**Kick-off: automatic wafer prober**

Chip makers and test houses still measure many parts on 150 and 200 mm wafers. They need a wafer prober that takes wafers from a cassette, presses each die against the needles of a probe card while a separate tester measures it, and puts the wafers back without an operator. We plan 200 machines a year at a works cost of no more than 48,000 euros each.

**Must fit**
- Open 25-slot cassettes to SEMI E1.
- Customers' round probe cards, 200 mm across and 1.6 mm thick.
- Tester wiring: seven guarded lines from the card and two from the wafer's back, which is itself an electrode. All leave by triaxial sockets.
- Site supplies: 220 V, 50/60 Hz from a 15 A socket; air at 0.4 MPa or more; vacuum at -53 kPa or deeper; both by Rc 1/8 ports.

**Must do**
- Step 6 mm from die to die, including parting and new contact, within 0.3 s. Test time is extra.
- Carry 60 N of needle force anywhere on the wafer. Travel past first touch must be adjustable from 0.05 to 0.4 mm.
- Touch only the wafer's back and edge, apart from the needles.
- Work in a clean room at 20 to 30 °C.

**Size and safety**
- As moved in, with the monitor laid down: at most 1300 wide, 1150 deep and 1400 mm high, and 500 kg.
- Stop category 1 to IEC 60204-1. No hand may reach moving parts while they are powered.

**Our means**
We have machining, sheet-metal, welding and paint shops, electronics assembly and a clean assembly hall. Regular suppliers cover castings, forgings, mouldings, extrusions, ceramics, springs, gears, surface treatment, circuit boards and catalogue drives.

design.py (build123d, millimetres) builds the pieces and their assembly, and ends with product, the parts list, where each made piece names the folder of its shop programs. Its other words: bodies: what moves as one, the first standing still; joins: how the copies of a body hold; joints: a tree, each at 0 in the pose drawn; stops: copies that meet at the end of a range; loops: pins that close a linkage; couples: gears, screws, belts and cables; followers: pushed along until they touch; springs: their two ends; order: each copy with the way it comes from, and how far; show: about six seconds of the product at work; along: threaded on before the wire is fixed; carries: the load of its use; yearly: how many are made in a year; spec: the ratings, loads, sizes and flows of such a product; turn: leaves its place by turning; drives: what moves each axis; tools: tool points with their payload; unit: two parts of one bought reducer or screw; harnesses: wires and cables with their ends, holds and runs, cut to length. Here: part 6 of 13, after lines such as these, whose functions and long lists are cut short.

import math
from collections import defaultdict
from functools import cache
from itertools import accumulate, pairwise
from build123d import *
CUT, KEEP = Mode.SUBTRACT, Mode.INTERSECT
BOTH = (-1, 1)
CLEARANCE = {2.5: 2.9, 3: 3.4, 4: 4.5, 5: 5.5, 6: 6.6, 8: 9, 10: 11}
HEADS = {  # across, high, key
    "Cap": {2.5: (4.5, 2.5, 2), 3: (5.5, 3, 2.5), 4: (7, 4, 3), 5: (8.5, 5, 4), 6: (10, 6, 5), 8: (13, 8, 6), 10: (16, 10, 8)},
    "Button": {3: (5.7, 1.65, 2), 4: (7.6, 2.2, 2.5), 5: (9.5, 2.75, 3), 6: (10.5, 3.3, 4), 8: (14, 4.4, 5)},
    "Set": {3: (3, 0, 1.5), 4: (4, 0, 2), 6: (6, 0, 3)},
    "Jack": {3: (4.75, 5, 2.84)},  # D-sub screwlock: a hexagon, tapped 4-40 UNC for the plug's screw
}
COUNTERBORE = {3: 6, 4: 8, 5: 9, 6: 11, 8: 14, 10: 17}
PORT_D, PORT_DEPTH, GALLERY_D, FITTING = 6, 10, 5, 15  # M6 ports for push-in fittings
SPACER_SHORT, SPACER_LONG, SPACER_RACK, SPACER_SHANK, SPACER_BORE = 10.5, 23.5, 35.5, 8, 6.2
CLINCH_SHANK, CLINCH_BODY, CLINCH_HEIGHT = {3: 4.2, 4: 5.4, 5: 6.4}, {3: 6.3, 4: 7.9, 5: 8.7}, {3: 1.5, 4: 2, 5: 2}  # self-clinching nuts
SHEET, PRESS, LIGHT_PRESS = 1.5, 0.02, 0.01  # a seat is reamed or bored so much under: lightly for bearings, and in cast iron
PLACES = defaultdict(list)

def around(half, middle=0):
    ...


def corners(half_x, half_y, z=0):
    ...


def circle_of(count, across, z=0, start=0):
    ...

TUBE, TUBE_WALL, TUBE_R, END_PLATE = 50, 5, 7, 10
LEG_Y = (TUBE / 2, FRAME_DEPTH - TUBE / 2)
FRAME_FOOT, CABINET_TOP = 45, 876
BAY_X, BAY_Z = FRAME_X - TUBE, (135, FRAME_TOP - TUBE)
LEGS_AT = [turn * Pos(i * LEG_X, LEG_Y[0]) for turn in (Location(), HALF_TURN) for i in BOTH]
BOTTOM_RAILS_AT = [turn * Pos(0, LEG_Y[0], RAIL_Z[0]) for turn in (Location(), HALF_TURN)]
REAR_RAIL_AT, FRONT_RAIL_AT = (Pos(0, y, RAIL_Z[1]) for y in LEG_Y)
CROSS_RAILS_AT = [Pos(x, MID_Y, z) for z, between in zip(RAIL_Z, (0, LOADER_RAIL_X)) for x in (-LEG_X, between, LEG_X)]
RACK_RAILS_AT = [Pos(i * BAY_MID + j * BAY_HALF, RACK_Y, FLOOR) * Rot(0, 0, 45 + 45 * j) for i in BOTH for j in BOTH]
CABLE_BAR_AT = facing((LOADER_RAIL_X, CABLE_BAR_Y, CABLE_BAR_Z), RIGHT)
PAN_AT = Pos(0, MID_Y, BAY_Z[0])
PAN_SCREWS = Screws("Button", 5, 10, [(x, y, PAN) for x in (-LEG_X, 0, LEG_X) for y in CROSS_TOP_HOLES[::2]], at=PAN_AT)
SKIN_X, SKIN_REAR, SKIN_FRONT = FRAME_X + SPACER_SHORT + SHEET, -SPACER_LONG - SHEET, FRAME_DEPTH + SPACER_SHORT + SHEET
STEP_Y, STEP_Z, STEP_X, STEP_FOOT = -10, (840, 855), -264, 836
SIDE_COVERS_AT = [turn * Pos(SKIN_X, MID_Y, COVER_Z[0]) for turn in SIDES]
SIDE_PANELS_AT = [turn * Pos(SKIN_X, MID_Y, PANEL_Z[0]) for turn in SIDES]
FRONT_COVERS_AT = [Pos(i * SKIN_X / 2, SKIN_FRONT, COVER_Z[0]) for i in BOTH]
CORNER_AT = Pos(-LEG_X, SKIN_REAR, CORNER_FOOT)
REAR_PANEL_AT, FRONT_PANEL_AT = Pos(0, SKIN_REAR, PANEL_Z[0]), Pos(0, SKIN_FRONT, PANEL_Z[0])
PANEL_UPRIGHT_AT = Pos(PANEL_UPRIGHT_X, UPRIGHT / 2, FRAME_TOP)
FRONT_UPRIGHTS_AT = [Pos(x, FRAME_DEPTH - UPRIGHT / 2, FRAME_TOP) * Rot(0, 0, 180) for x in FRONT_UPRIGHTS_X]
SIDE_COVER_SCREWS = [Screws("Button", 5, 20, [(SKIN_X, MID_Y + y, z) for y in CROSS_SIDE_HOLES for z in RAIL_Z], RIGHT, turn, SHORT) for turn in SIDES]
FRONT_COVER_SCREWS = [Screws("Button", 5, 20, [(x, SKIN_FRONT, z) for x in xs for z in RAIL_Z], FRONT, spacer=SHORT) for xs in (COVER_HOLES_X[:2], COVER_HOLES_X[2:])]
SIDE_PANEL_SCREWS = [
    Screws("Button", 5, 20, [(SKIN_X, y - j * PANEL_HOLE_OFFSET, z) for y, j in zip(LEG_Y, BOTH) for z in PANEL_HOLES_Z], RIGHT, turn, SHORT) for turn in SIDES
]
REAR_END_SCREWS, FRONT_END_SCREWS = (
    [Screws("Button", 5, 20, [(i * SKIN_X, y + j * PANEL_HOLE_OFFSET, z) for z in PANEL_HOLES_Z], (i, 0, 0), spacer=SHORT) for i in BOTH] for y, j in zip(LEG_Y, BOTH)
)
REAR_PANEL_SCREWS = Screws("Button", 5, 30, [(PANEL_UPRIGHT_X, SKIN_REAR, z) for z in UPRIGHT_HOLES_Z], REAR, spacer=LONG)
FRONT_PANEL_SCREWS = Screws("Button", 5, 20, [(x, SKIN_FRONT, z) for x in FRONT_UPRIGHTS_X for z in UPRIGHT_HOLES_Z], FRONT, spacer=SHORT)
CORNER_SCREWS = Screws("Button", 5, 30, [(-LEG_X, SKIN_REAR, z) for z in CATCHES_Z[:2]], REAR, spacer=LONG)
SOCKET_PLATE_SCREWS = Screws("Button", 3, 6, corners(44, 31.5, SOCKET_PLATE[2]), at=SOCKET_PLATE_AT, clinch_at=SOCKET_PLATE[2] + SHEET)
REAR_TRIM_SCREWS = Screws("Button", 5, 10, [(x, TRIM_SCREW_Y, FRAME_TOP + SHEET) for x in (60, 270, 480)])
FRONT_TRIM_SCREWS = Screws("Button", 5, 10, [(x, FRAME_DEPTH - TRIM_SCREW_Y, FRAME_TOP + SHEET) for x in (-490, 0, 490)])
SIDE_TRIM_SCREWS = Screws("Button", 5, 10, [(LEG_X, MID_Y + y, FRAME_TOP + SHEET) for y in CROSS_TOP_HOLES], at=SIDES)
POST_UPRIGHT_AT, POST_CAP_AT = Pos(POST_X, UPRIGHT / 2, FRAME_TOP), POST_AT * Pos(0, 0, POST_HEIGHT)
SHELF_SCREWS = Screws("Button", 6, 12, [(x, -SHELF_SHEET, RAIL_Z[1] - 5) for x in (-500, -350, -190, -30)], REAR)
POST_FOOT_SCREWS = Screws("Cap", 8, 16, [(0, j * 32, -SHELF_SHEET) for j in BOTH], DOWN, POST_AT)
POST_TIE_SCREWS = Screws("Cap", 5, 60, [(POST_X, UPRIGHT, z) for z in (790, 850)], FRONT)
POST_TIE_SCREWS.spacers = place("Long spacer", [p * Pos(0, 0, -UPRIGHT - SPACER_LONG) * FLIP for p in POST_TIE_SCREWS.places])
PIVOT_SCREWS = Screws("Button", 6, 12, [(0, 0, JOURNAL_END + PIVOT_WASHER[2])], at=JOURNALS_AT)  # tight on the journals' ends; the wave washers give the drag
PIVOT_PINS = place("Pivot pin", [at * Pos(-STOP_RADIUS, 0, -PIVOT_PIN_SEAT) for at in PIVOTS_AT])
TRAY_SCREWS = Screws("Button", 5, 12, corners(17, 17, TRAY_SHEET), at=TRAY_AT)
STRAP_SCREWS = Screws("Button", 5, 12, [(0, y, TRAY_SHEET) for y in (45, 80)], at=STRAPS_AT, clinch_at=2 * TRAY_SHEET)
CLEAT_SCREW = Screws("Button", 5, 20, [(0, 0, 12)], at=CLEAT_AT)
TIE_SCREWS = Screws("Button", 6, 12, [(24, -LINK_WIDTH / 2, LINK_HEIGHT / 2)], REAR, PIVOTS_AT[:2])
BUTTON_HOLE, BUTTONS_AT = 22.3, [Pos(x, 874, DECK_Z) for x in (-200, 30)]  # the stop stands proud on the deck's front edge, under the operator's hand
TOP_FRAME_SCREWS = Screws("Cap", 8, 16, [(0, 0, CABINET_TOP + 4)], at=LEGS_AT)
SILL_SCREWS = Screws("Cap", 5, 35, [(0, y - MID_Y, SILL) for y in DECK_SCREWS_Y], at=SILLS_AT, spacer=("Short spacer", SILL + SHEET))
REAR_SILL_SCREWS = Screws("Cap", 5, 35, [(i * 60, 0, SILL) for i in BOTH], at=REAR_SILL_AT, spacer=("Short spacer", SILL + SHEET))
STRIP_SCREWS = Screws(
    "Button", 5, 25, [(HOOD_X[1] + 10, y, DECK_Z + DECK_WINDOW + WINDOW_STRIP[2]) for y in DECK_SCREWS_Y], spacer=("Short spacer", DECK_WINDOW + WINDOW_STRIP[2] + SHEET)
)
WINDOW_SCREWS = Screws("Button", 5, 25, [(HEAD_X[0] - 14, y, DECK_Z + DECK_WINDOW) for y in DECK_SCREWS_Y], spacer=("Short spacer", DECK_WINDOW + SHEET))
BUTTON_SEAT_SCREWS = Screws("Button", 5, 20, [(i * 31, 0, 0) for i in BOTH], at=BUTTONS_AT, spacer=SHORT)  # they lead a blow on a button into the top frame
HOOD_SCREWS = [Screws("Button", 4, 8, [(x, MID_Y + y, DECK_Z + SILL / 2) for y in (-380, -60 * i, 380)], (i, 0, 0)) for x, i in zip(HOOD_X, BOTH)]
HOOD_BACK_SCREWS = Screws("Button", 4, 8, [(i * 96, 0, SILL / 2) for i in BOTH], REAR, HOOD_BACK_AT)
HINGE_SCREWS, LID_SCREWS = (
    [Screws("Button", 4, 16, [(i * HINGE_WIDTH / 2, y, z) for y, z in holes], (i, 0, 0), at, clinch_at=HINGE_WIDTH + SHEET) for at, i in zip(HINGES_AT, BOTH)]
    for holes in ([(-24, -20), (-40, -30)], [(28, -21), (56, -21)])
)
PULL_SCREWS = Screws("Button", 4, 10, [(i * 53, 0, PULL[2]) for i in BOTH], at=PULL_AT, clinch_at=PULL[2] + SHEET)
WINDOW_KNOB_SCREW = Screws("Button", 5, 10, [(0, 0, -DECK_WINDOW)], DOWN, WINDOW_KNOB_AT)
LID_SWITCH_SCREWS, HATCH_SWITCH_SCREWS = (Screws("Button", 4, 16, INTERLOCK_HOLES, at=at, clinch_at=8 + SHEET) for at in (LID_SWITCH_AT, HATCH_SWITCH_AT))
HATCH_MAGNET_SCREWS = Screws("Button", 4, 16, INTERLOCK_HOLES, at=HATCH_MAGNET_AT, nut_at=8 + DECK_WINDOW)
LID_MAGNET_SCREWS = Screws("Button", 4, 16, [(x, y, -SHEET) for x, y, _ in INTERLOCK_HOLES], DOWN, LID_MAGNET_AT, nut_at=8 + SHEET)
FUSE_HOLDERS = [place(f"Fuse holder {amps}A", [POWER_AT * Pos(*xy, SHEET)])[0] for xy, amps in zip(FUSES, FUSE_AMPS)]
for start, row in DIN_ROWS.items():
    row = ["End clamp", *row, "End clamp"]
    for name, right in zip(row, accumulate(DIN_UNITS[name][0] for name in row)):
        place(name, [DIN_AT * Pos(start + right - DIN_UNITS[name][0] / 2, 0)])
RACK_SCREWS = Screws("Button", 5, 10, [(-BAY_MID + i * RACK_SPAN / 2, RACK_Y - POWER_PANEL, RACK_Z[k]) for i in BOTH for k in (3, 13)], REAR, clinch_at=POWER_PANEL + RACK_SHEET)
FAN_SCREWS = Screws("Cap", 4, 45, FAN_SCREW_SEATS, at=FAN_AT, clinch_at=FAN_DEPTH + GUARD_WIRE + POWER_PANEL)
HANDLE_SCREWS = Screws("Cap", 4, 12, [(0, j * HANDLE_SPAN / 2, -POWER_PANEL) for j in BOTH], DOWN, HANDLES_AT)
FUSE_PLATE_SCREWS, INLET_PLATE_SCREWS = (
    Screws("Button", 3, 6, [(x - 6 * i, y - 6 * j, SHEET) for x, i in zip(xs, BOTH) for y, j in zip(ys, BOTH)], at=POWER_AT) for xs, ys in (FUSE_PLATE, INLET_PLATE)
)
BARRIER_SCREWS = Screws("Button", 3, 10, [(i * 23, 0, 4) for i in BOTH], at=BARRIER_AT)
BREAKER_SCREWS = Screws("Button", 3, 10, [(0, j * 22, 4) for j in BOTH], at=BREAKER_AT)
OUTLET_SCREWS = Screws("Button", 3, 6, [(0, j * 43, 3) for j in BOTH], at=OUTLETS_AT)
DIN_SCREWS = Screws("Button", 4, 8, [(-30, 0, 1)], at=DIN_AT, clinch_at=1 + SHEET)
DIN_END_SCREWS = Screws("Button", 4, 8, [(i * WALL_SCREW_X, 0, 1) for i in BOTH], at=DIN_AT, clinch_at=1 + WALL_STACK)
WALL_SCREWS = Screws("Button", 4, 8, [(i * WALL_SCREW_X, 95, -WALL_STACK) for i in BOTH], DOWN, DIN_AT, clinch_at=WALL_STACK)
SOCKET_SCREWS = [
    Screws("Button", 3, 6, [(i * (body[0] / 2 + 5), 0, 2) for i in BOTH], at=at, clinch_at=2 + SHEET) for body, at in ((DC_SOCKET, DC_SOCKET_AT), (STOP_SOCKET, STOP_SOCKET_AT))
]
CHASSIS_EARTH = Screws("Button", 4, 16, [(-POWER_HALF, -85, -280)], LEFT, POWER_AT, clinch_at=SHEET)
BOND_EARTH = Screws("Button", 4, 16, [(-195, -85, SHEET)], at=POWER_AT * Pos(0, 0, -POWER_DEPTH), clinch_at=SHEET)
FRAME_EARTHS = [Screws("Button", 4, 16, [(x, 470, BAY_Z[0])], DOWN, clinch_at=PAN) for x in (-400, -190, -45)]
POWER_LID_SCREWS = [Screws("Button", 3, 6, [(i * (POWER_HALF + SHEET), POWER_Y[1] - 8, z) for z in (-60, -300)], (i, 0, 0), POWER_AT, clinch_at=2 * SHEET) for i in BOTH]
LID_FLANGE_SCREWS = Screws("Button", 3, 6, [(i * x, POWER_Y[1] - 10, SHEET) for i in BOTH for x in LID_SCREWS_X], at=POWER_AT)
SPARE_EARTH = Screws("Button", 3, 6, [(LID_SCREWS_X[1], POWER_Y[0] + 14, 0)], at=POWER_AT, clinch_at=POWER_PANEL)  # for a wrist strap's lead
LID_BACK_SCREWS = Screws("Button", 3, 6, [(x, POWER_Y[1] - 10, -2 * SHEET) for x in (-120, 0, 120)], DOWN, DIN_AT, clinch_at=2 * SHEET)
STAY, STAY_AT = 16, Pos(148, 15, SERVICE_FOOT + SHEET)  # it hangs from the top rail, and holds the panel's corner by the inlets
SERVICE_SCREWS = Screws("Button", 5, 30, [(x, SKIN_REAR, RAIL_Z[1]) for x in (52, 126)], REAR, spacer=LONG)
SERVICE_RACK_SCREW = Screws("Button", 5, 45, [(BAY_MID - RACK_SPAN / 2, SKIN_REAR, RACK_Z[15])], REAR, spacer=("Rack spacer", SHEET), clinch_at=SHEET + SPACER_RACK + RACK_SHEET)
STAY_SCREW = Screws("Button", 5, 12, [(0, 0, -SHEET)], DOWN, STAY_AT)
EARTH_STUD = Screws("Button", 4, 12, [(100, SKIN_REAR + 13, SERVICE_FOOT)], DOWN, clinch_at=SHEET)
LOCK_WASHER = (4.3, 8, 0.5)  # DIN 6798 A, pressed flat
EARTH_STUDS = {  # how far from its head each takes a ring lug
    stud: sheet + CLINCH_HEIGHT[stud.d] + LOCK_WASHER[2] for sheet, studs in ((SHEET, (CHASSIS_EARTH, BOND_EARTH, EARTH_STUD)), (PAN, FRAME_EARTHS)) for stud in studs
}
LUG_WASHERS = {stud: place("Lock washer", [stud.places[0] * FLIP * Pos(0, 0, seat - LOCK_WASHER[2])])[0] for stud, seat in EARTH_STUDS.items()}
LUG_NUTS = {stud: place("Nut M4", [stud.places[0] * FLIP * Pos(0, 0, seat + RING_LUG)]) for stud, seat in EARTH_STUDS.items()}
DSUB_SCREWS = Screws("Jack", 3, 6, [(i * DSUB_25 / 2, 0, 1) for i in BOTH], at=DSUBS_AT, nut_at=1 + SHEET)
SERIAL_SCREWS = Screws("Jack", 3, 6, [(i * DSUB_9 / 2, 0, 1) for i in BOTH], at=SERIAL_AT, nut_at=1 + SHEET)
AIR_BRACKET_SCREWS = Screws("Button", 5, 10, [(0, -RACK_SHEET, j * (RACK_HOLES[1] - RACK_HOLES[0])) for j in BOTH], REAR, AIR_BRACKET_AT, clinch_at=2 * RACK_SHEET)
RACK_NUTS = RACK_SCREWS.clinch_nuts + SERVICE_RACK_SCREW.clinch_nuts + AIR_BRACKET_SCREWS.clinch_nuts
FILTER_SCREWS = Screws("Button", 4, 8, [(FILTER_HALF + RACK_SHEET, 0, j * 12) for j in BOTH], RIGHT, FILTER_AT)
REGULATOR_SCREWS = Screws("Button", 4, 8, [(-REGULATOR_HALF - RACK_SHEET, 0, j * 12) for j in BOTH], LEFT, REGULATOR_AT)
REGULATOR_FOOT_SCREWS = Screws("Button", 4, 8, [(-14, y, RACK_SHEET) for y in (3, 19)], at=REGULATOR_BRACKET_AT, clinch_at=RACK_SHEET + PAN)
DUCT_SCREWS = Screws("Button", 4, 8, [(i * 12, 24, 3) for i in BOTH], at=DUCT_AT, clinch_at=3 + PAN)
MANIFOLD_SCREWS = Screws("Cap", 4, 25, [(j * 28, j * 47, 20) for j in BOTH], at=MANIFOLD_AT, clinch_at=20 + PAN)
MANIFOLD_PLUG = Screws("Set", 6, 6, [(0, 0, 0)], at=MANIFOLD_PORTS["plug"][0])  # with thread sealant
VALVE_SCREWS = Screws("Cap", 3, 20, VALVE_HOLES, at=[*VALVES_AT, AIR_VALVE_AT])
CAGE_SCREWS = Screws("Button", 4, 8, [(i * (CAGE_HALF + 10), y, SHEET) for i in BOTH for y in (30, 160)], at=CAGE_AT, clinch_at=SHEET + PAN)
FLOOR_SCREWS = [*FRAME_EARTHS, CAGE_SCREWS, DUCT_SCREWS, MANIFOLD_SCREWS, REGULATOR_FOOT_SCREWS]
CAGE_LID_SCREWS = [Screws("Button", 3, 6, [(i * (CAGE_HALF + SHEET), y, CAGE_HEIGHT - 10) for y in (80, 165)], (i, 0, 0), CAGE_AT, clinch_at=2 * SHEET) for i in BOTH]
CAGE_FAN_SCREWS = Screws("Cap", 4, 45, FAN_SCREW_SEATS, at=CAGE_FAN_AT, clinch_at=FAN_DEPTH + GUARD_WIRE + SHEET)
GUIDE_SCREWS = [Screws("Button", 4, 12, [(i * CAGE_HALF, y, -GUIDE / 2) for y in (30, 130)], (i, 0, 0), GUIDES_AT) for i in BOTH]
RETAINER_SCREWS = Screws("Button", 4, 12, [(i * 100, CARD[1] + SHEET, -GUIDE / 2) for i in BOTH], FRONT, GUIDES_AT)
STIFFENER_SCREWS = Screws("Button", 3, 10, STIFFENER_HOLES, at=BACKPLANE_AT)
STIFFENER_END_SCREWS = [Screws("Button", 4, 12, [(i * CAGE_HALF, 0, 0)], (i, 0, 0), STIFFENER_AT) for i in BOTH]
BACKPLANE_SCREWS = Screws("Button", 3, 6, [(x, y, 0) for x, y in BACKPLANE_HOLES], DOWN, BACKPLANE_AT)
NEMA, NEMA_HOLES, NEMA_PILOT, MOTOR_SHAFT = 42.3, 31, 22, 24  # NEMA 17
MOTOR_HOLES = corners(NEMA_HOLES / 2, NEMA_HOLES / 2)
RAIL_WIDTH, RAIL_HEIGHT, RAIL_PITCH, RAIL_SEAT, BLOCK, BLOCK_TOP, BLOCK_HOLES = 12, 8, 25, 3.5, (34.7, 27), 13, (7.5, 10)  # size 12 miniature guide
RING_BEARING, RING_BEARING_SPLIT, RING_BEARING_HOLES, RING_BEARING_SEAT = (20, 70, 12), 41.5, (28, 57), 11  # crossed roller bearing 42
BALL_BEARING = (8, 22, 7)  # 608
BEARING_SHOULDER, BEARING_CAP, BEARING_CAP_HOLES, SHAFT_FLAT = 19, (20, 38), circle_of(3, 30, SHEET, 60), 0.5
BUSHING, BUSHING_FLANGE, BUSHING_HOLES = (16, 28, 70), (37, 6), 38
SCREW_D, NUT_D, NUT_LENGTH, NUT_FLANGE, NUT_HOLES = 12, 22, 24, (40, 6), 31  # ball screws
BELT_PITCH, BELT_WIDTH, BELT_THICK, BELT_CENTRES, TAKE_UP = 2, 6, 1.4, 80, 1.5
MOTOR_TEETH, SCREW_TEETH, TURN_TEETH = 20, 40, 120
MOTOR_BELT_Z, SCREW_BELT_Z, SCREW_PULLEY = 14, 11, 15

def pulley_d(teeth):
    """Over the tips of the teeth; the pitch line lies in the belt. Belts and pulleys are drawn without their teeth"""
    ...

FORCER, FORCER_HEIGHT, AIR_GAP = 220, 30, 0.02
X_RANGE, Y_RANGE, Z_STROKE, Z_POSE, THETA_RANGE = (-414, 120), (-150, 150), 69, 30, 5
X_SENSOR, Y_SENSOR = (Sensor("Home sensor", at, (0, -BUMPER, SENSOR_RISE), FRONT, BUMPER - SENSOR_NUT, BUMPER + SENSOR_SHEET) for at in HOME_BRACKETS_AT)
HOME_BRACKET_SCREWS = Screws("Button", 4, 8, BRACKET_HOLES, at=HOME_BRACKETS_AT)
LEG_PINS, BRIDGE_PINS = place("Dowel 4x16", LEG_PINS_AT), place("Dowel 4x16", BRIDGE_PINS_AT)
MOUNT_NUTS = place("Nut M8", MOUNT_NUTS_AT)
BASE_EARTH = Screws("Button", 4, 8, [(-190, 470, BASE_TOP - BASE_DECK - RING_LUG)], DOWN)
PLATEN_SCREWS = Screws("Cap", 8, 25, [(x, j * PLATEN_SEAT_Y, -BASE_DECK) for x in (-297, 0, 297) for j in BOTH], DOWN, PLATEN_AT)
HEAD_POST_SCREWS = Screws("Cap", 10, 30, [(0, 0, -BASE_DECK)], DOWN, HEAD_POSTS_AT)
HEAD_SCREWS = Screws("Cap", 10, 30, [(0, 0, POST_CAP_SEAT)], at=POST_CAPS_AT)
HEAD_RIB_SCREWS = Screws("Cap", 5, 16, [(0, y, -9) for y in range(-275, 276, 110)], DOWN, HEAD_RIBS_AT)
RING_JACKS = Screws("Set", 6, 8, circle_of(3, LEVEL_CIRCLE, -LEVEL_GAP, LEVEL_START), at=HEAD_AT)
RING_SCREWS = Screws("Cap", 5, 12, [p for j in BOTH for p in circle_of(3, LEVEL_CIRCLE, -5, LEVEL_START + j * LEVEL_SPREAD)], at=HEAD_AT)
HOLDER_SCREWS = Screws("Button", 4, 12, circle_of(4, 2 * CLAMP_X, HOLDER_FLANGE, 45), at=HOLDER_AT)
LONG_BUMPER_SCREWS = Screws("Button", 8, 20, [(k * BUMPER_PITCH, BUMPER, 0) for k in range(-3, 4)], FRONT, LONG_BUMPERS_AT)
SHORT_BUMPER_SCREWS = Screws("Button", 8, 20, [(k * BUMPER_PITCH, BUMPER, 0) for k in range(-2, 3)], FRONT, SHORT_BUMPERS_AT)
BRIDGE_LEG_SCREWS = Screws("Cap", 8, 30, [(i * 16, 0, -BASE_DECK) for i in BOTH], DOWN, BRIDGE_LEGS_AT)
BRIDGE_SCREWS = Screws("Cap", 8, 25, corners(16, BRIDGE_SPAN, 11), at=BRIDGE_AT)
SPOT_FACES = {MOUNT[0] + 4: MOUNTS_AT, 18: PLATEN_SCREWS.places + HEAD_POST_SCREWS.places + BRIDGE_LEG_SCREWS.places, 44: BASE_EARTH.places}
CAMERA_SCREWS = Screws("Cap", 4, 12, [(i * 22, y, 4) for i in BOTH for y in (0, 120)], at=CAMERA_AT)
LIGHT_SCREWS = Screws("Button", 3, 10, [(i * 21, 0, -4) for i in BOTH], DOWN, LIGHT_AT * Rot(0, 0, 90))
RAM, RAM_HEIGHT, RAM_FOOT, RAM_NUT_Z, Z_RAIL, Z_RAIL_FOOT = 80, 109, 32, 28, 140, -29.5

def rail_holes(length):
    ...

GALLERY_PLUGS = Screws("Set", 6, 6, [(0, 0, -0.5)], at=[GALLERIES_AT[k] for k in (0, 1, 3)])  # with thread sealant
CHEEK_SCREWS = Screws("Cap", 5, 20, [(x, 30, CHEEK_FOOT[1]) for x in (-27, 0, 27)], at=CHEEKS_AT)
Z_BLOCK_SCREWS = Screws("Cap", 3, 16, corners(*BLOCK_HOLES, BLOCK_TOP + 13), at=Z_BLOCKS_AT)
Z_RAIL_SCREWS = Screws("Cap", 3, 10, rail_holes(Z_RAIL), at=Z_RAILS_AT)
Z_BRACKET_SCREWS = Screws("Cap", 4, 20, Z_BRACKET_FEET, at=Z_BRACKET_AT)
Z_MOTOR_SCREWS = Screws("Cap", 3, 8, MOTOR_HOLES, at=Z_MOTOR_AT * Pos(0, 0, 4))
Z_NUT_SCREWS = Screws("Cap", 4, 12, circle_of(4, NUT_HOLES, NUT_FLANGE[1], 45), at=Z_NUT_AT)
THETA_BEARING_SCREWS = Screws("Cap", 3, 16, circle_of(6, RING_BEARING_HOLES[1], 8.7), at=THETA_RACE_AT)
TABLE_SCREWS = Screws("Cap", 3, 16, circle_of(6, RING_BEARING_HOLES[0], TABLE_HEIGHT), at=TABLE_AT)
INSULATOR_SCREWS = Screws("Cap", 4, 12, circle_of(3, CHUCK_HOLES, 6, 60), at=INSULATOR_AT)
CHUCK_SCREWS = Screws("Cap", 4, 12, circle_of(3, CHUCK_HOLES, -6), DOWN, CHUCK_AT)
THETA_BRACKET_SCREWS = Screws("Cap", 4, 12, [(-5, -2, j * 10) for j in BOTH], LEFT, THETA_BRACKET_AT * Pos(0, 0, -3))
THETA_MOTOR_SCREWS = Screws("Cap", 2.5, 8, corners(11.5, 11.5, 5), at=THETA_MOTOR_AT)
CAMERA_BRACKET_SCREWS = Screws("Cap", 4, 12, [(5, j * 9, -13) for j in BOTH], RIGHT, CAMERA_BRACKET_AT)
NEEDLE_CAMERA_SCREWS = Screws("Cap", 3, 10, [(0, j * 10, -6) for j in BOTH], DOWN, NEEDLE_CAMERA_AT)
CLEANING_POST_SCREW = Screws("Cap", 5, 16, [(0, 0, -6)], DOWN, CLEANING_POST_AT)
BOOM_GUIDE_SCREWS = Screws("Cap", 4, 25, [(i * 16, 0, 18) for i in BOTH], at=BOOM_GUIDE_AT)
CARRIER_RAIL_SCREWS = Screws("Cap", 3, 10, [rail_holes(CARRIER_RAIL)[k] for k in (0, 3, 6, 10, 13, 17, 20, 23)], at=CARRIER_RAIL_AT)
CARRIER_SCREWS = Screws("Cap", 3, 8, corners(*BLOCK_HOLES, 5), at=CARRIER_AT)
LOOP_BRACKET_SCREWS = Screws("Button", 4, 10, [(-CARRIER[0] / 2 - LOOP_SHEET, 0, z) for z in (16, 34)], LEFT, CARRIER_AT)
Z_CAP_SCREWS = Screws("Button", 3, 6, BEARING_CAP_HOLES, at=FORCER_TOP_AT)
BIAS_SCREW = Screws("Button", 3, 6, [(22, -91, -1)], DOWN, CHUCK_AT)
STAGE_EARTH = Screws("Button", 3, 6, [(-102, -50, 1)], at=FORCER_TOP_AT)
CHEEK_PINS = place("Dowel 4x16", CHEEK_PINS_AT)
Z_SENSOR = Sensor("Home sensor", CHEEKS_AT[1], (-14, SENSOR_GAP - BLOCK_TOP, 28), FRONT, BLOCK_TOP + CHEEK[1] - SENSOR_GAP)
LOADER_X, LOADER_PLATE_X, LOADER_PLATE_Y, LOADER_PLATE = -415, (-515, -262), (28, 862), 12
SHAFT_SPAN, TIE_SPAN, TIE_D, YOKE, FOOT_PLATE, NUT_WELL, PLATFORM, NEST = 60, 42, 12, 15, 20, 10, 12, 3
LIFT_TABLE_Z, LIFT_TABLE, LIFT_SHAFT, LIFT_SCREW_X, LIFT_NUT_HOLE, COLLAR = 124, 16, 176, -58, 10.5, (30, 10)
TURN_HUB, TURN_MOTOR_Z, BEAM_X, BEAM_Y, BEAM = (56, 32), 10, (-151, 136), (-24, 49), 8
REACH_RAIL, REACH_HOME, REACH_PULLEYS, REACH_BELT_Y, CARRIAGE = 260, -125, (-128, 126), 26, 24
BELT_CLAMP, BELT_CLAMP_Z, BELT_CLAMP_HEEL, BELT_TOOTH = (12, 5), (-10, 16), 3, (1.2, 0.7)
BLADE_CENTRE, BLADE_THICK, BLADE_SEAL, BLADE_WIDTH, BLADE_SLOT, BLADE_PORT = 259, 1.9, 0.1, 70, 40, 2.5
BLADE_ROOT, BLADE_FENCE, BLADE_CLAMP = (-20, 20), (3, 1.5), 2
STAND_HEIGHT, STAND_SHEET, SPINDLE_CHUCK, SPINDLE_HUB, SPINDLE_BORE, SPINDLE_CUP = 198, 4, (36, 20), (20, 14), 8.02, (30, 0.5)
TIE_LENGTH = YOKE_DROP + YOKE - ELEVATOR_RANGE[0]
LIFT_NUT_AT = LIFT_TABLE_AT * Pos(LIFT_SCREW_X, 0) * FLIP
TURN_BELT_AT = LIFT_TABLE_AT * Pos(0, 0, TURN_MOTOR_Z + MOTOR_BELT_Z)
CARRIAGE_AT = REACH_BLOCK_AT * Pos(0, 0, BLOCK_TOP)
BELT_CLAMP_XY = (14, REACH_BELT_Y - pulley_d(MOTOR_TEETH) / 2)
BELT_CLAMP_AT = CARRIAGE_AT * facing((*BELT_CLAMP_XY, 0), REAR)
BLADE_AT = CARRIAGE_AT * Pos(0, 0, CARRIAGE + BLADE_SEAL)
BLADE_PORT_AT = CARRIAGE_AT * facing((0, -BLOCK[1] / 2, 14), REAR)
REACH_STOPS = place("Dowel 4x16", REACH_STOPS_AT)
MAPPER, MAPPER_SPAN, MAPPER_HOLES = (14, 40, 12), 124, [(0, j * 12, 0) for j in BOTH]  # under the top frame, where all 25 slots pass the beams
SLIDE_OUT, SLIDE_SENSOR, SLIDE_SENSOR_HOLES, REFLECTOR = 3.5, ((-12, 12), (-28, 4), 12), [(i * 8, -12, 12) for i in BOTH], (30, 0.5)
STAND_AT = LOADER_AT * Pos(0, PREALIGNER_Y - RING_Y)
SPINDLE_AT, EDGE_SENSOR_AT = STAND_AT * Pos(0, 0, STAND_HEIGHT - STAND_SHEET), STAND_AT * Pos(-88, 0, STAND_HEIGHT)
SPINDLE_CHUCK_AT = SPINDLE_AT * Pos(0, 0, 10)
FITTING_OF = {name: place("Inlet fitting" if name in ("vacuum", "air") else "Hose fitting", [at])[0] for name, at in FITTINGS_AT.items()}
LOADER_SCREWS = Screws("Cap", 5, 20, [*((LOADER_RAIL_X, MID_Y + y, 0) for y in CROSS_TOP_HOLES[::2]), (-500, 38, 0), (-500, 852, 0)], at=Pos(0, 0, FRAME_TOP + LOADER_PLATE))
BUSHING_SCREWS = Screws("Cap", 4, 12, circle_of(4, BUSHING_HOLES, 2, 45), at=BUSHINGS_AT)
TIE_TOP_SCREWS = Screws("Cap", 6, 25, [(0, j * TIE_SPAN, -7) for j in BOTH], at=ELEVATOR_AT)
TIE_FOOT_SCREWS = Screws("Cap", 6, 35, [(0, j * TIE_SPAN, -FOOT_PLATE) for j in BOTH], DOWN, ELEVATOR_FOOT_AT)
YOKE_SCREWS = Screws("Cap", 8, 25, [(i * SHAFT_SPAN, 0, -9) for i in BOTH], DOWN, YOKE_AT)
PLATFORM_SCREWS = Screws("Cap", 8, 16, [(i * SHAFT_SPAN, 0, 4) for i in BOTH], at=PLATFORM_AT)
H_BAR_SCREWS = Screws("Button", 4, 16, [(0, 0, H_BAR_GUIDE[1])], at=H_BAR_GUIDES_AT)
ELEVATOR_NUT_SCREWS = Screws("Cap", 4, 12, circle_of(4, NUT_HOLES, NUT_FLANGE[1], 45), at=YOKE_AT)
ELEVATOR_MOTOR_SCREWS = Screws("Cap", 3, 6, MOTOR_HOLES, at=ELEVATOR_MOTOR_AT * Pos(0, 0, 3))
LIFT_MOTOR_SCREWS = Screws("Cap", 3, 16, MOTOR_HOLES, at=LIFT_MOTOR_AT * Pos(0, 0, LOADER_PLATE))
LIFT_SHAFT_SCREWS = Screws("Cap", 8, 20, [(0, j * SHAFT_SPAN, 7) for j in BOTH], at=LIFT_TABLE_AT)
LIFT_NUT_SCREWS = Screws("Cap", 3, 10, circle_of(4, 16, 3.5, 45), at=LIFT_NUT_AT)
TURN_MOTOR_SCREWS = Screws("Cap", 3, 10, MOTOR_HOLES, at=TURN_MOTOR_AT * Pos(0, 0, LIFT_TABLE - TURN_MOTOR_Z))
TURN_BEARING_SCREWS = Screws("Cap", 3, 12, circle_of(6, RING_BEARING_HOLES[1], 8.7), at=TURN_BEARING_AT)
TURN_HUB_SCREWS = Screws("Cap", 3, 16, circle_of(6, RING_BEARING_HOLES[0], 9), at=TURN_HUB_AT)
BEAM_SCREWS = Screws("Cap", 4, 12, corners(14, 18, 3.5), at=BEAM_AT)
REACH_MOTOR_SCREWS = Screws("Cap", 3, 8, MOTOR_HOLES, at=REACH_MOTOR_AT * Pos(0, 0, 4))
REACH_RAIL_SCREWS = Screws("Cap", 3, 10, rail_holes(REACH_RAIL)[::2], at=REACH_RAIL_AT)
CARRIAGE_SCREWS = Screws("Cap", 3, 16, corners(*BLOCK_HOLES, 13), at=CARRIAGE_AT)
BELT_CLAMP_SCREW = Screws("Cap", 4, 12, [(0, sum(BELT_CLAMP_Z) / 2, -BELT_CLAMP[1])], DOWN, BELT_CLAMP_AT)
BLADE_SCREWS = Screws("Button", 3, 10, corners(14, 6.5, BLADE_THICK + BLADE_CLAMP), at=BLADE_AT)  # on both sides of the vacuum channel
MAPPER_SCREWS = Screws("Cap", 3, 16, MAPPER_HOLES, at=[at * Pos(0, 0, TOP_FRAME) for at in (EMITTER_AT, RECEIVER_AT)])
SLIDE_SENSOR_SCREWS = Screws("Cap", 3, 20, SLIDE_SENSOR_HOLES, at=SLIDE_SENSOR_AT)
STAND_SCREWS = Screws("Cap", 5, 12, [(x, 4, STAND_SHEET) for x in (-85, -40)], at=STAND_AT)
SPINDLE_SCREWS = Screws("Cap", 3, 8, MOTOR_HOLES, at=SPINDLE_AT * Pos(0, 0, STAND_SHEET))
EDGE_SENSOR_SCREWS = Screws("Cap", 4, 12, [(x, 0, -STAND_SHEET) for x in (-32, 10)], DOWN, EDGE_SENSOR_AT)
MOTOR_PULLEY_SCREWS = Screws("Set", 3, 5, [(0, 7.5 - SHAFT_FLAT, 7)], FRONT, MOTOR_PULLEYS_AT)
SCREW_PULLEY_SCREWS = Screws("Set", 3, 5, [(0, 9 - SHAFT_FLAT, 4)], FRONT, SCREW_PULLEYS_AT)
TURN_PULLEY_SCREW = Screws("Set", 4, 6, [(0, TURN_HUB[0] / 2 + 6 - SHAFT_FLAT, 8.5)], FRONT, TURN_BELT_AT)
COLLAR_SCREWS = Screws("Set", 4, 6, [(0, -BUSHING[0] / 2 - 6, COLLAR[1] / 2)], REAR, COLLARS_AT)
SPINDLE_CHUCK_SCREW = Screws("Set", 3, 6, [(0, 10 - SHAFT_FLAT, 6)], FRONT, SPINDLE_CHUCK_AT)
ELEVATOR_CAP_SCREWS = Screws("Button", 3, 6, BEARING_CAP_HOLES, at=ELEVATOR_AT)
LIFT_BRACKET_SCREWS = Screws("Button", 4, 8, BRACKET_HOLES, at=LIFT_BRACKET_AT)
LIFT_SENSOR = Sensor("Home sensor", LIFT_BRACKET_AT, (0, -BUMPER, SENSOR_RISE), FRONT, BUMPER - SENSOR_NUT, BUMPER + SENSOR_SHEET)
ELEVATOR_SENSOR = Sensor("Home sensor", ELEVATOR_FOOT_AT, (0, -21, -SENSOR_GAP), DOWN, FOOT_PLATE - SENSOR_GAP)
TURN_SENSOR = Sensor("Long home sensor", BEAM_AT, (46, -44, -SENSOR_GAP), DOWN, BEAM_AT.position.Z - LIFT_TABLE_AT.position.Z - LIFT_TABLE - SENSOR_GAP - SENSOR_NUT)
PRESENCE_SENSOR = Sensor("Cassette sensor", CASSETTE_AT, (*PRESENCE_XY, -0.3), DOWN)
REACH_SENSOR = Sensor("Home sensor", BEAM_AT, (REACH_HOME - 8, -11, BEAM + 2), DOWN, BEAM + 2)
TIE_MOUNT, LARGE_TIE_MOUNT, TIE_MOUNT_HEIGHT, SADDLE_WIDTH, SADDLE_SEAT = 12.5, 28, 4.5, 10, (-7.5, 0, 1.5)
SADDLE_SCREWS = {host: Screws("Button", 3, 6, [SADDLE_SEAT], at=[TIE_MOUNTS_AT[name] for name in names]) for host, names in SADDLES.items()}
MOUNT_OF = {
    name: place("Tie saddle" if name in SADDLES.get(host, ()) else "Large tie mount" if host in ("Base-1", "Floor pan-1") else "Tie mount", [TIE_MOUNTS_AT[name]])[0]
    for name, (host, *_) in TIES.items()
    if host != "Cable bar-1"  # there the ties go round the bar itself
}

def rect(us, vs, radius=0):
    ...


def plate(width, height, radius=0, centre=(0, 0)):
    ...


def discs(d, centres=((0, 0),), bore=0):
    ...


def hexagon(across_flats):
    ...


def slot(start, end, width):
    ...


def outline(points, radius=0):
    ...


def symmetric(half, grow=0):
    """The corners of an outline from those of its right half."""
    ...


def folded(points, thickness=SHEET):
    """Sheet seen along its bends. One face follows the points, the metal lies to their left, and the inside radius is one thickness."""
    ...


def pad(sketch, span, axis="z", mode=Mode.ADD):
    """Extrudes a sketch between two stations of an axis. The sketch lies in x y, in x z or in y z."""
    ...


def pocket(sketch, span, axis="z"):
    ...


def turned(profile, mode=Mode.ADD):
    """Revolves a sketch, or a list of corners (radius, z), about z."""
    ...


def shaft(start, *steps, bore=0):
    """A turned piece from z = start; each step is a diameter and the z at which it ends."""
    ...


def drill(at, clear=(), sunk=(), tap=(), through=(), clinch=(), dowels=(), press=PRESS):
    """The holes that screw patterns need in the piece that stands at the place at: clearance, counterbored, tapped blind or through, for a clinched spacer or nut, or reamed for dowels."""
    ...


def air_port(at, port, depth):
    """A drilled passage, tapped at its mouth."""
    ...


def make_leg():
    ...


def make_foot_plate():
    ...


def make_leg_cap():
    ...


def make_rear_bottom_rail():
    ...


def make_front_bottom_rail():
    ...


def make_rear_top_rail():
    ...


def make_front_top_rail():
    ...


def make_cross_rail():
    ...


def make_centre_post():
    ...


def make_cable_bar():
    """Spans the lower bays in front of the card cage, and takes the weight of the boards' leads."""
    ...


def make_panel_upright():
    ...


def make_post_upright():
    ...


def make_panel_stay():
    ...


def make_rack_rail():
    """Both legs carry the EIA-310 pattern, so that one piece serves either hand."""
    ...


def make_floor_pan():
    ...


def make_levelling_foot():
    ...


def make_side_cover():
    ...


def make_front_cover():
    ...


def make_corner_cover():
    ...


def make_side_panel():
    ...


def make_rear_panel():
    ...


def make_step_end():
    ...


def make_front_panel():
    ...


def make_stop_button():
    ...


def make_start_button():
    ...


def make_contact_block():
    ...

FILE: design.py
def make_arm_carriage():
    with BuildPart() as carriage:
        pad(rect(BLADE_ROOT, around(BLOCK[1] / 2)), (0, CARRIAGE))
        pad(rect(BLADE_ROOT, (BLOCK[1] / 2, BLOCK[1] / 2 + BLADE_FENCE[0])), (0, CARRIAGE + BLADE_FENCE[1]))  # the blade's edge lies against it
        (low, high), back = BELT_CLAMP_Z, BELT_CLAMP_XY[1] - BELT_THICK
        pad(outline([(BLOCK[1] / 2, 0), (14, 0), (14, low), (back, low), (back, high), (BLOCK[1] / 2, high)]), around(BELT_CLAMP[0] / 2, BELT_CLAMP_XY[0]), "x")
        pocket(discs(BLADE_PORT), (14, CARRIAGE))
        air_port(CARRIAGE_AT, BLADE_PORT_AT, BLOCK[1] / 2 + 2)
        drill(CARRIAGE_AT, sunk=[CARRIAGE_SCREWS], tap=[BLADE_SCREWS, BELT_CLAMP_SCREW])
    return carriage.part


def make_belt_clamp():
    """It rocks on its heel and squeezes the belt against the carriage; the grooves take five teeth of a 2GT belt."""
    (width, thick), (low, high) = BELT_CLAMP, BELT_CLAMP_Z
    with BuildPart() as clamp:
        pad(rect(around(width / 2), BELT_CLAMP_Z), (-thick, 0))
        pad(rect(around(width / 2), (high - BELT_CLAMP_HEEL, high)), (0, BELT_THICK))
        with GridLocations(BELT_PITCH, 0, 5, 1):
            pocket(slot((0, low), (0, low + BELT_WIDTH + 1), BELT_TOOTH[0]), (-BELT_TOOTH[1], 0))
        drill(BELT_CLAMP_AT, clear=[BELT_CLAMP_SCREW])
    return clamp.part


def blade_blank(span):
    half = [(BLADE_ROOT[0], BLOCK[1] / 2), (30, BLOCK[1] / 2), (BLADE_CENTRE - 70, BLADE_WIDTH / 2), (BLADE_CENTRE + 40, BLADE_WIDTH / 2)]
    pad(outline([(x, -y) for x, y in half] + half[::-1], 4), span)
    pocket(slot((BLADE_CENTRE - 2, 0), (BLADE_CENTRE + 60, 0), BLADE_SLOT), span)
    drill(BLADE_AT, clear=[BLADE_SCREWS])


def make_wafer_blade():
    """The vacuum channel runs in the underside, and opens into a pad on each tine."""
    fork, tine = (BLADE_CENTRE - 60, 0), (BLADE_WIDTH + BLADE_SLOT) / 4
    with BuildPart() as blade:
        blade_blank((0, BLADE_THICK))
        pocket(slot((0, 0), fork, 3), (0, 0.6))
        for j in BOTH:
            port = (BLADE_CENTRE - 14, j * tine)
            pocket(slot(fork, port, 2.5), (0, 0.6))
            pocket(discs(2, [port]), (0, BLADE_THICK))
            pocket(slot(port, (BLADE_CENTRE + 28, j * tine), 6), (BLADE_THICK - 0.3, BLADE_THICK))
    return blade.part


def make_blade_seal():
    with BuildPart() as seal:
        blade_blank((-BLADE_SEAL, 0))
        pocket(discs(BLADE_PORT), (-BLADE_SEAL, 0))
    return seal.part


def make_blade_clamp():
    """Spreads the screws' load over the ceramic."""
    with BuildPart() as clamp:
        pad(rect(BLADE_ROOT, around(BLOCK[1] / 2 - 1), 4), (BLADE_THICK, BLADE_THICK + BLADE_CLAMP))
        drill(BLADE_AT, clear=[BLADE_SCREWS])
    return clamp.part


def make_prealigner_stand():
    with BuildPart() as stand:
        pad(folded([(26, STAND_HEIGHT), (-32, STAND_HEIGHT), (-32, 0), (16, 0)], STAND_SHEET), (-132, 26), "x")
        pocket(outline([(-132, 0), (-98, 0), (-98, 120), (-132, 160)]), around(40), "y")
        pocket(discs(NEMA_PILOT + 0.5), (STAND_HEIGHT - STAND_SHEET, STAND_HEIGHT))  # NEMA 17
        drill(STAND_AT, clear=[STAND_SCREWS, SPINDLE_SCREWS, EDGE_SENSOR_SCREWS])
    return stand.part


def make_spindle_chuck():
    height = SPINDLE_CHUCK[1]
    with BuildPart() as chuck:
        shaft(0, SPINDLE_HUB, SPINDLE_CHUCK, bore=3)
        pocket(discs(SPINDLE_BORE), (0, SPINDLE_HUB[1]))
        pocket(discs(SPINDLE_CUP[0]), (height - SPINDLE_CUP[1], height))
        drill(SPINDLE_CHUCK_AT, tap=[SPINDLE_CHUCK_SCREW])
    return chuck.part

def make_edge_sensor():
    with BuildPart() as sensor:
        pad(rect((-42, 22), (0, 56), 2), around(10), "y")
        pocket(rect((-24, 22), (14, 42)), around(10), "y")
        drill(EDGE_SENSOR_AT, tap=[EDGE_SENSOR_SCREWS])
    return sensor.part


@cache
def make_mapping_head():
    depth, width, height = MAPPER
    with BuildPart() as head:
        pad(plate(depth, width, 1), (-height, 0))
        pad(discs(5, [(j * 15, -height / 2) for j in BOTH]), (0, depth / 2 + 1), "x")
        pocket(discs(MAPPER_SCREWS.d, MAPPER_HOLES), (-5.5, 0))
    return head.part


def make_slide_sensor():
    with BuildPart() as sensor:
        pad(rect(*SLIDE_SENSOR[:2], 1), (0, SLIDE_SENSOR[2]))
        pad(discs(5), (0, SLIDE_SENSOR[2] + 1))
        pocket(discs(CLEARANCE[3], SLIDE_SENSOR_HOLES), (0, SLIDE_SENSOR[2]))
    return sensor.part


def make_reflector():
    with BuildPart() as tape:
        pad(plate(REFLECTOR[0], REFLECTOR[0], 2), (0, REFLECTOR[1]))
    return tape.part


# Bought drive parts


def drive_flat(d, span):
    pocket(rect(around(d / 2), (d / 2 - SHAFT_FLAT, d / 2)), span)


def stepper_case(length, shaft_d):
    pad(outline(symmetric([(NEMA / 2 - 4, -NEMA / 2), (NEMA / 2, 4 - NEMA / 2), (NEMA / 2, NEMA / 2 - 4), (NEMA / 2 - 4, NEMA / 2)])), (-length, 0))
    pad(discs(NEMA_PILOT), (0, 2))
    pocket(discs(shaft_d + 0.05), (-30, 2))
    pocket(discs(3, MOTOR_HOLES), (-5, 0))


@cache
def make_stepper():
    with BuildPart() as case:
        stepper_case(40, 5)
    return case.part


def make_brake_stepper():
    with BuildPart() as case:
        stepper_case(48, 5)
        shaft(-80, (40, -48))
    return case.part


def make_lift_motor():
    with BuildPart() as case:
        stepper_case(40, 8)
    return case.part


def make_spindle_motor():
    with BuildPart() as case:
        stepper_case(40, 8)
        shaft(-66, (10, -58), (20, -40))
        pocket(discs(4), (-66, 0))
    return case.part


@cache
def make_motor_shaft(d=5, flat=(4, MOTOR_SHAFT), bore=0):
    with BuildPart() as rotor:
        shaft(-30, (d, MOTOR_SHAFT), bore=bore)
        drive_flat(d, flat)
    return rotor.part


def make_lift_screw():
    with BuildPart() as screw:
        shaft(-30, (8, 165))
    return screw.part


def make_lift_nut():
    with BuildPart() as nut:
        shaft(-10, (10.2, 0), (22, 3.5), bore=8.05)
        drill(LIFT_NUT_AT, clear=[LIFT_NUT_SCREWS])
    return nut.part


def make_z_screw():
    with BuildPart() as screw:
        shaft(-20, (BALL_BEARING[0], SCREW_PULLEY), (SCREW_D, RAM_FOOT - FORCER_HEIGHT + RAM_NUT_Z + NUT_LENGTH + Z_STROKE + 1))
        drive_flat(BALL_BEARING[0], (1, 7))
    return screw.part


def make_elevator_screw():
    foot = -LOADER_PLATE - TIE_LENGTH - NUT_WELL
    with BuildPart() as screw:
        shaft(foot - 8, (BALL_BEARING[0], foot), (SCREW_D, -BALL_BEARING[2]), (BALL_BEARING[0], SCREW_PULLEY + 6))
        drive_flat(BALL_BEARING[0], (1, 7))
    return screw.part


@cache
def make_ball_nut():
    with BuildPart() as nut:
        shaft(-NUT_LENGTH, (NUT_D, 0), NUT_FLANGE, bore=SCREW_D + 0.05)
        pocket(discs(CLEARANCE[4], circle_of(4, NUT_HOLES, start=45)), (0, NUT_FLANGE[1]))
    return nut.part


@cache
def make_motor_pulley():
    with BuildPart() as pulley:
        shaft(-4.5, (16, -3.5), (pulley_d(MOTOR_TEETH), 3.5), (16, 10), bore=5)
        pocket(discs(3, [(0, 7)]), (0, 8), "y")
    return pulley.part


@cache
def make_screw_pulley():
    with BuildPart() as pulley:
        shaft(0, (12, 1), (19, SCREW_BELT_Z - 4.5), (29, SCREW_BELT_Z - 3.5), (pulley_d(SCREW_TEETH), SCREW_BELT_Z + 3.2), (29, SCREW_PULLEY), bore=BALL_BEARING[0])
        pocket(discs(3, [(0, 4)]), (0, 10), "y")
    return pulley.part


def make_turn_pulley():
    with BuildPart() as pulley:
        shaft(-4.5, (pulley_d(TURN_TEETH), 4.5), (70, 13), bore=TURN_HUB[0] + 0.04)
        drill(TURN_BELT_AT, tap=[TURN_PULLEY_SCREW])
    return pulley.part


def make_idler_stud():
    with BuildPart() as stud:
        shaft(-7, (5, 0), (9, 1.45), (5, 10.55), (9, 13))
    return stud.part


def make_idler_pulley():
    with BuildPart() as pulley:
        shaft(1.5, (16, 2.5), (pulley_d(MOTOR_TEETH), 9.5), (16, 10.5), bore=5.05)
    return pulley.part


@cache
def make_belt(teeth, centres):
    """Round a pulley of so many teeth at the origin, and a motor's or idler's pulley along x."""
    large, small = pulley_d(teeth) / 2, pulley_d(MOTOR_TEETH) / 2
    sine = (large - small) / centres
    cosine = math.sqrt(1 - sine**2)
    with BuildPart() as belt:
        with BuildSketch():
            for grow, mode in ((BELT_THICK, Mode.ADD), (0, CUT)):
                a, b = large + grow, small + grow
                with BuildLine():
                    first = ThreePointArc((a * sine, a * cosine), (-a, 0), (a * sine, -a * cosine))
                    second = ThreePointArc((centres + b * sine, -b * cosine), (centres + b, 0), (centres + b * sine, b * cosine))
                    Line(first @ 1, second @ 0)
                    Line(second @ 1, first @ 0)
                make_face(mode=mode)
        extrude(amount=BELT_WIDTH / 2, both=True)
    return belt.part


def rail_section(play=0):
    half = RAIL_WIDTH / 2 + play
    return outline(symmetric([(half, 0), (half, 4.5), (half - 1, 5.5), (half, 6.5), (half, RAIL_HEIGHT + play)]))


@cache
def make_rail(length):
    with BuildPart() as rail:
        pad(rail_section(), around(length / 2), "x")
        pocket(discs(3.5, rail_holes(length)), (0, RAIL_SEAT))
        pocket(discs(6, rail_holes(length)), (RAIL_SEAT, RAIL_HEIGHT))
    return rail.part


@cache
def make_rail_block():
    with BuildPart() as block:
        pad(plate(*BLOCK), (3, BLOCK_TOP))
        pocket(rail_section(0.03), around(BLOCK[0]), "x")
        pocket(discs(3, corners(*BLOCK_HOLES)), (BLOCK_TOP - 3.5, BLOCK_TOP))
    return block.part


@cache
def make_roller_outer_ring():
    _, outside, width = RING_BEARING
    holes = circle_of(6, RING_BEARING_HOLES[1])
    race = RING_BEARING_SPLIT / 2 + 0.03
    with BuildPart() as ring:
        turned([(race, 0), (outside / 2, 0), (outside / 2, width), (race, width), (race, 8), (race + 2, 6), (race, 4)])
        pocket(discs(CLEARANCE[3], holes), (0, width))
        pocket(discs(6.5, holes), (8.7, width))
    return ring.part


@cache
def make_roller_inner_ring():
    bore, _, width = RING_BEARING
    race = RING_BEARING_SPLIT / 2
    with BuildPart() as ring:
        turned([(bore / 2, 0), (race, 0), (race, 4), (race + 2, 6), (race, 8), (race, width), (bore / 2, width)])
        pocket(discs(3, circle_of(6, RING_BEARING_HOLES[0])), (0, width))
    return ring.part


@cache
def make_ball_bushing():
    bore, outside, length = BUSHING
    holes = circle_of(4, BUSHING_HOLES, start=45)
    with BuildPart() as bushing:
        pad(plate(BUSHING_FLANGE[0], BUSHING_FLANGE[0], 4), (0, BUSHING_FLANGE[1]))
        shaft(0, (outside, length))
        pocket(discs(bore + 0.04), (0, length))
        pocket(discs(CLEARANCE[4], holes), (0, 2))
        pocket(discs(7.5, holes), (2, BUSHING_FLANGE[1]))
    return bushing.part


@cache
def make_stop_collar():
    with BuildPart() as collar:
        shaft(0, COLLAR, bore=BUSHING[0] + 0.04)
        pocket(discs(4, [(0, COLLAR[1] / 2)]), (-COLLAR[0], 0), "y")
    return collar.part


@cache
def make_hose_fitting(hose):
    with BuildPart() as fitting:
        shaft(-5, (PORT_D, 0), (hose + 5, FITTING - 3), (hose + 2, FITTING - 1.5), (hose + 5, FITTING), bore=hose / 2 + 0.5)
    return fitting.part


@cache
def make_tie_mount(across):
    with BuildPart() as mount:
        pad(plate(across, across, 1.5), (0, 1.5))
        pad(plate(TIE_MOUNT, TIE_MOUNT, 1.5), (0, TIE_MOUNT_HEIGHT))
        pocket(plate(4, across), (1.5, 3))
    return mount.part


@cache
def make_tie_saddle():
    with BuildPart() as saddle:
        pad(rect((-12.5, 5), around(SADDLE_WIDTH / 2), 2), (0, TIE_MOUNT_HEIGHT))
        pocket(plate(4, SADDLE_WIDTH), (1.5, 3))
        pocket(discs(CLEARANCE[3], [SADDLE_SEAT]), (0, TIE_MOUNT_HEIGHT))
        pocket(discs(COUNTERBORE[3], [SADDLE_SEAT]), (SADDLE_SEAT[2], TIE_MOUNT_HEIGHT))
    return saddle.part


# Standard parts


@cache
def make_screw(head, d, length):
    across, high, key = HEADS[head][d]
    with BuildPart() as screw:
        if head == "Button":
            with BuildSketch(Plane.XZ):
                with BuildLine():
                    Polyline((key * 0.6, high), (0, high), (0, -length), (d / 2, -length), (d / 2, 0), (across / 2, 0), (across / 2, 0.15 * high))
                    RadiusArc((across / 2, 0.15 * high), (key * 0.6, high), -0.6 * across)
                make_face()
            revolve(axis=Axis.Z)
        elif head == "Cap":
            shaft(-length, (d, 0), (across, high))
        else:
            shaft(-length, (d, 0))
        if head == "Jack":
            pad(hexagon(across), (0, high))
            pocket(discs(key), (0.8, high))
        else:
            pocket(hexagon(key), (high - 0.55 * key, high))
    return screw.part


@cache
def make_nut(d, across_flats, height):
    with BuildPart() as nut:
        pad(hexagon(across_flats), (0, height))
        pocket(discs(d), (0, height))
    return nut.part


@cache
def make_ring(bore, outside, height):
    with BuildPart() as ring:
        shaft(0, (outside, height), bore=bore)
    return ring.part


@cache
def make_lock_washer():
    bore, outside, thickness = LOCK_WASHER
    with BuildPart() as washer:
        shaft(0, (outside, thickness), bore=bore)
        with PolarLocations(outside / 2, 11):
            pocket(plate(2, 0.4), (0, thickness))
    return washer.part


@cache
def make_dowel(d, length):
    with BuildPart() as dowel:
        shaft(0, (d, length))
        chamfer(dowel.edges().filter_by(GeomType.CIRCLE), 0.4)
    return dowel.part


@cache
def make_spacer(length):
    with BuildPart() as spacer:
        shaft(-length, (10, 0), (SPACER_SHANK + 2 * PRESS, SHEET - 0.1), bore=SPACER_BORE)
    return spacer.part


@cache
def make_clinch_nut(d):
    with BuildPart() as nut:
        shaft(-0.9, (CLINCH_SHANK[d] + PRESS, 0), (CLINCH_BODY[d], CLINCH_HEIGHT[d]), bore=d)
    return nut.part


def screws(head, d, length):
    return [at * make_screw(head, d, length) for at in PLACES[f"{head} screw M{d}x{length}"]]


if __name__ == "__main__":
    assembly = Compound(children=[
        *[at * Pos(0, 0, FRAME_FOOT + END_PLATE) * make_leg() for at in LEGS_AT],  # Leg
        *[at * Pos(0, 0, FRAME_FOOT) * make_foot_plate() for at in LEGS_AT],  # Foot plate
        *[at * Pos(0, 0, CABINET_TOP - END_PLATE) * make_leg_cap() for at in LEGS_AT],  # Leg cap
        BOTTOM_RAILS_AT[0] * make_rear_bottom_rail(),  # Rear bottom rail-1
        BOTTOM_RAILS_AT[1] * make_front_bottom_rail(),  # Front bottom rail-1
        REAR_RAIL_AT * make_rear_top_rail(),  # Rear top rail-1
        FRONT_RAIL_AT * make_front_top_rail(),  # Front top rail-1
        *[at * make_cross_rail() for at in CROSS_RAILS_AT],  # Cross rail
        *[Pos(0, y, BAY_Z[0]) * make_centre_post() for y in LEG_Y],  # Centre post
        CABLE_BAR_AT * make_cable_bar(),  # Cable bar-1

        *[at * make_panel_upright() for at in (PANEL_UPRIGHT_AT, *FRONT_UPRIGHTS_AT)],  # Panel upright
        POST_UPRIGHT_AT * make_post_upright(),  # Post upright-1
        STAY_AT * make_panel_stay(),  # Panel stay-1
        *[at * make_rack_rail() for at in RACK_RAILS_AT],  # Rack rail
        PAN_AT * make_floor_pan(),  # Floor pan-1
        *[at * make_levelling_foot() for at in LEGS_AT],  # Levelling foot
        *[at * Pos(0, 0, FRAME_FOOT - 8) * make_nut(16, 24, 8) for at in LEGS_AT],  # Foot nut
        *[at * make_side_cover() for at in SIDE_COVERS_AT],  # Side cover
        *[at * make_front_cover() for at in FRONT_COVERS_AT],  # Front cover
        CORNER_AT * make_corner_cover(),  # Corner cover-1
        *[at * make_side_panel() for at in SIDE_PANELS_AT],  # Side panel
        REAR_PANEL_AT * make_rear_panel(),  # Rear panel-1
        Pos(STEP_X, SKIN_REAR, STEP_FOOT) * make_step_end(),  # Step end-1
        FRONT_PANEL_AT * make_front_panel(),  # Front panel-1
        BUTTONS_AT[0] * make_stop_button(),  # Stop button-1
        BUTTONS_AT[1] * make_start_button(),  # Start button-1
        *[at * Pos(0, 0, -SHEET - 6) * make_ring(22, 29, 6) for at in BUTTONS_AT],  # Button nut
        BUTTONS_AT[0] * make_contact_block(),  # Stop contacts-1
        BUTTONS_AT[1] * make_contact_block(),  # Start contacts-1
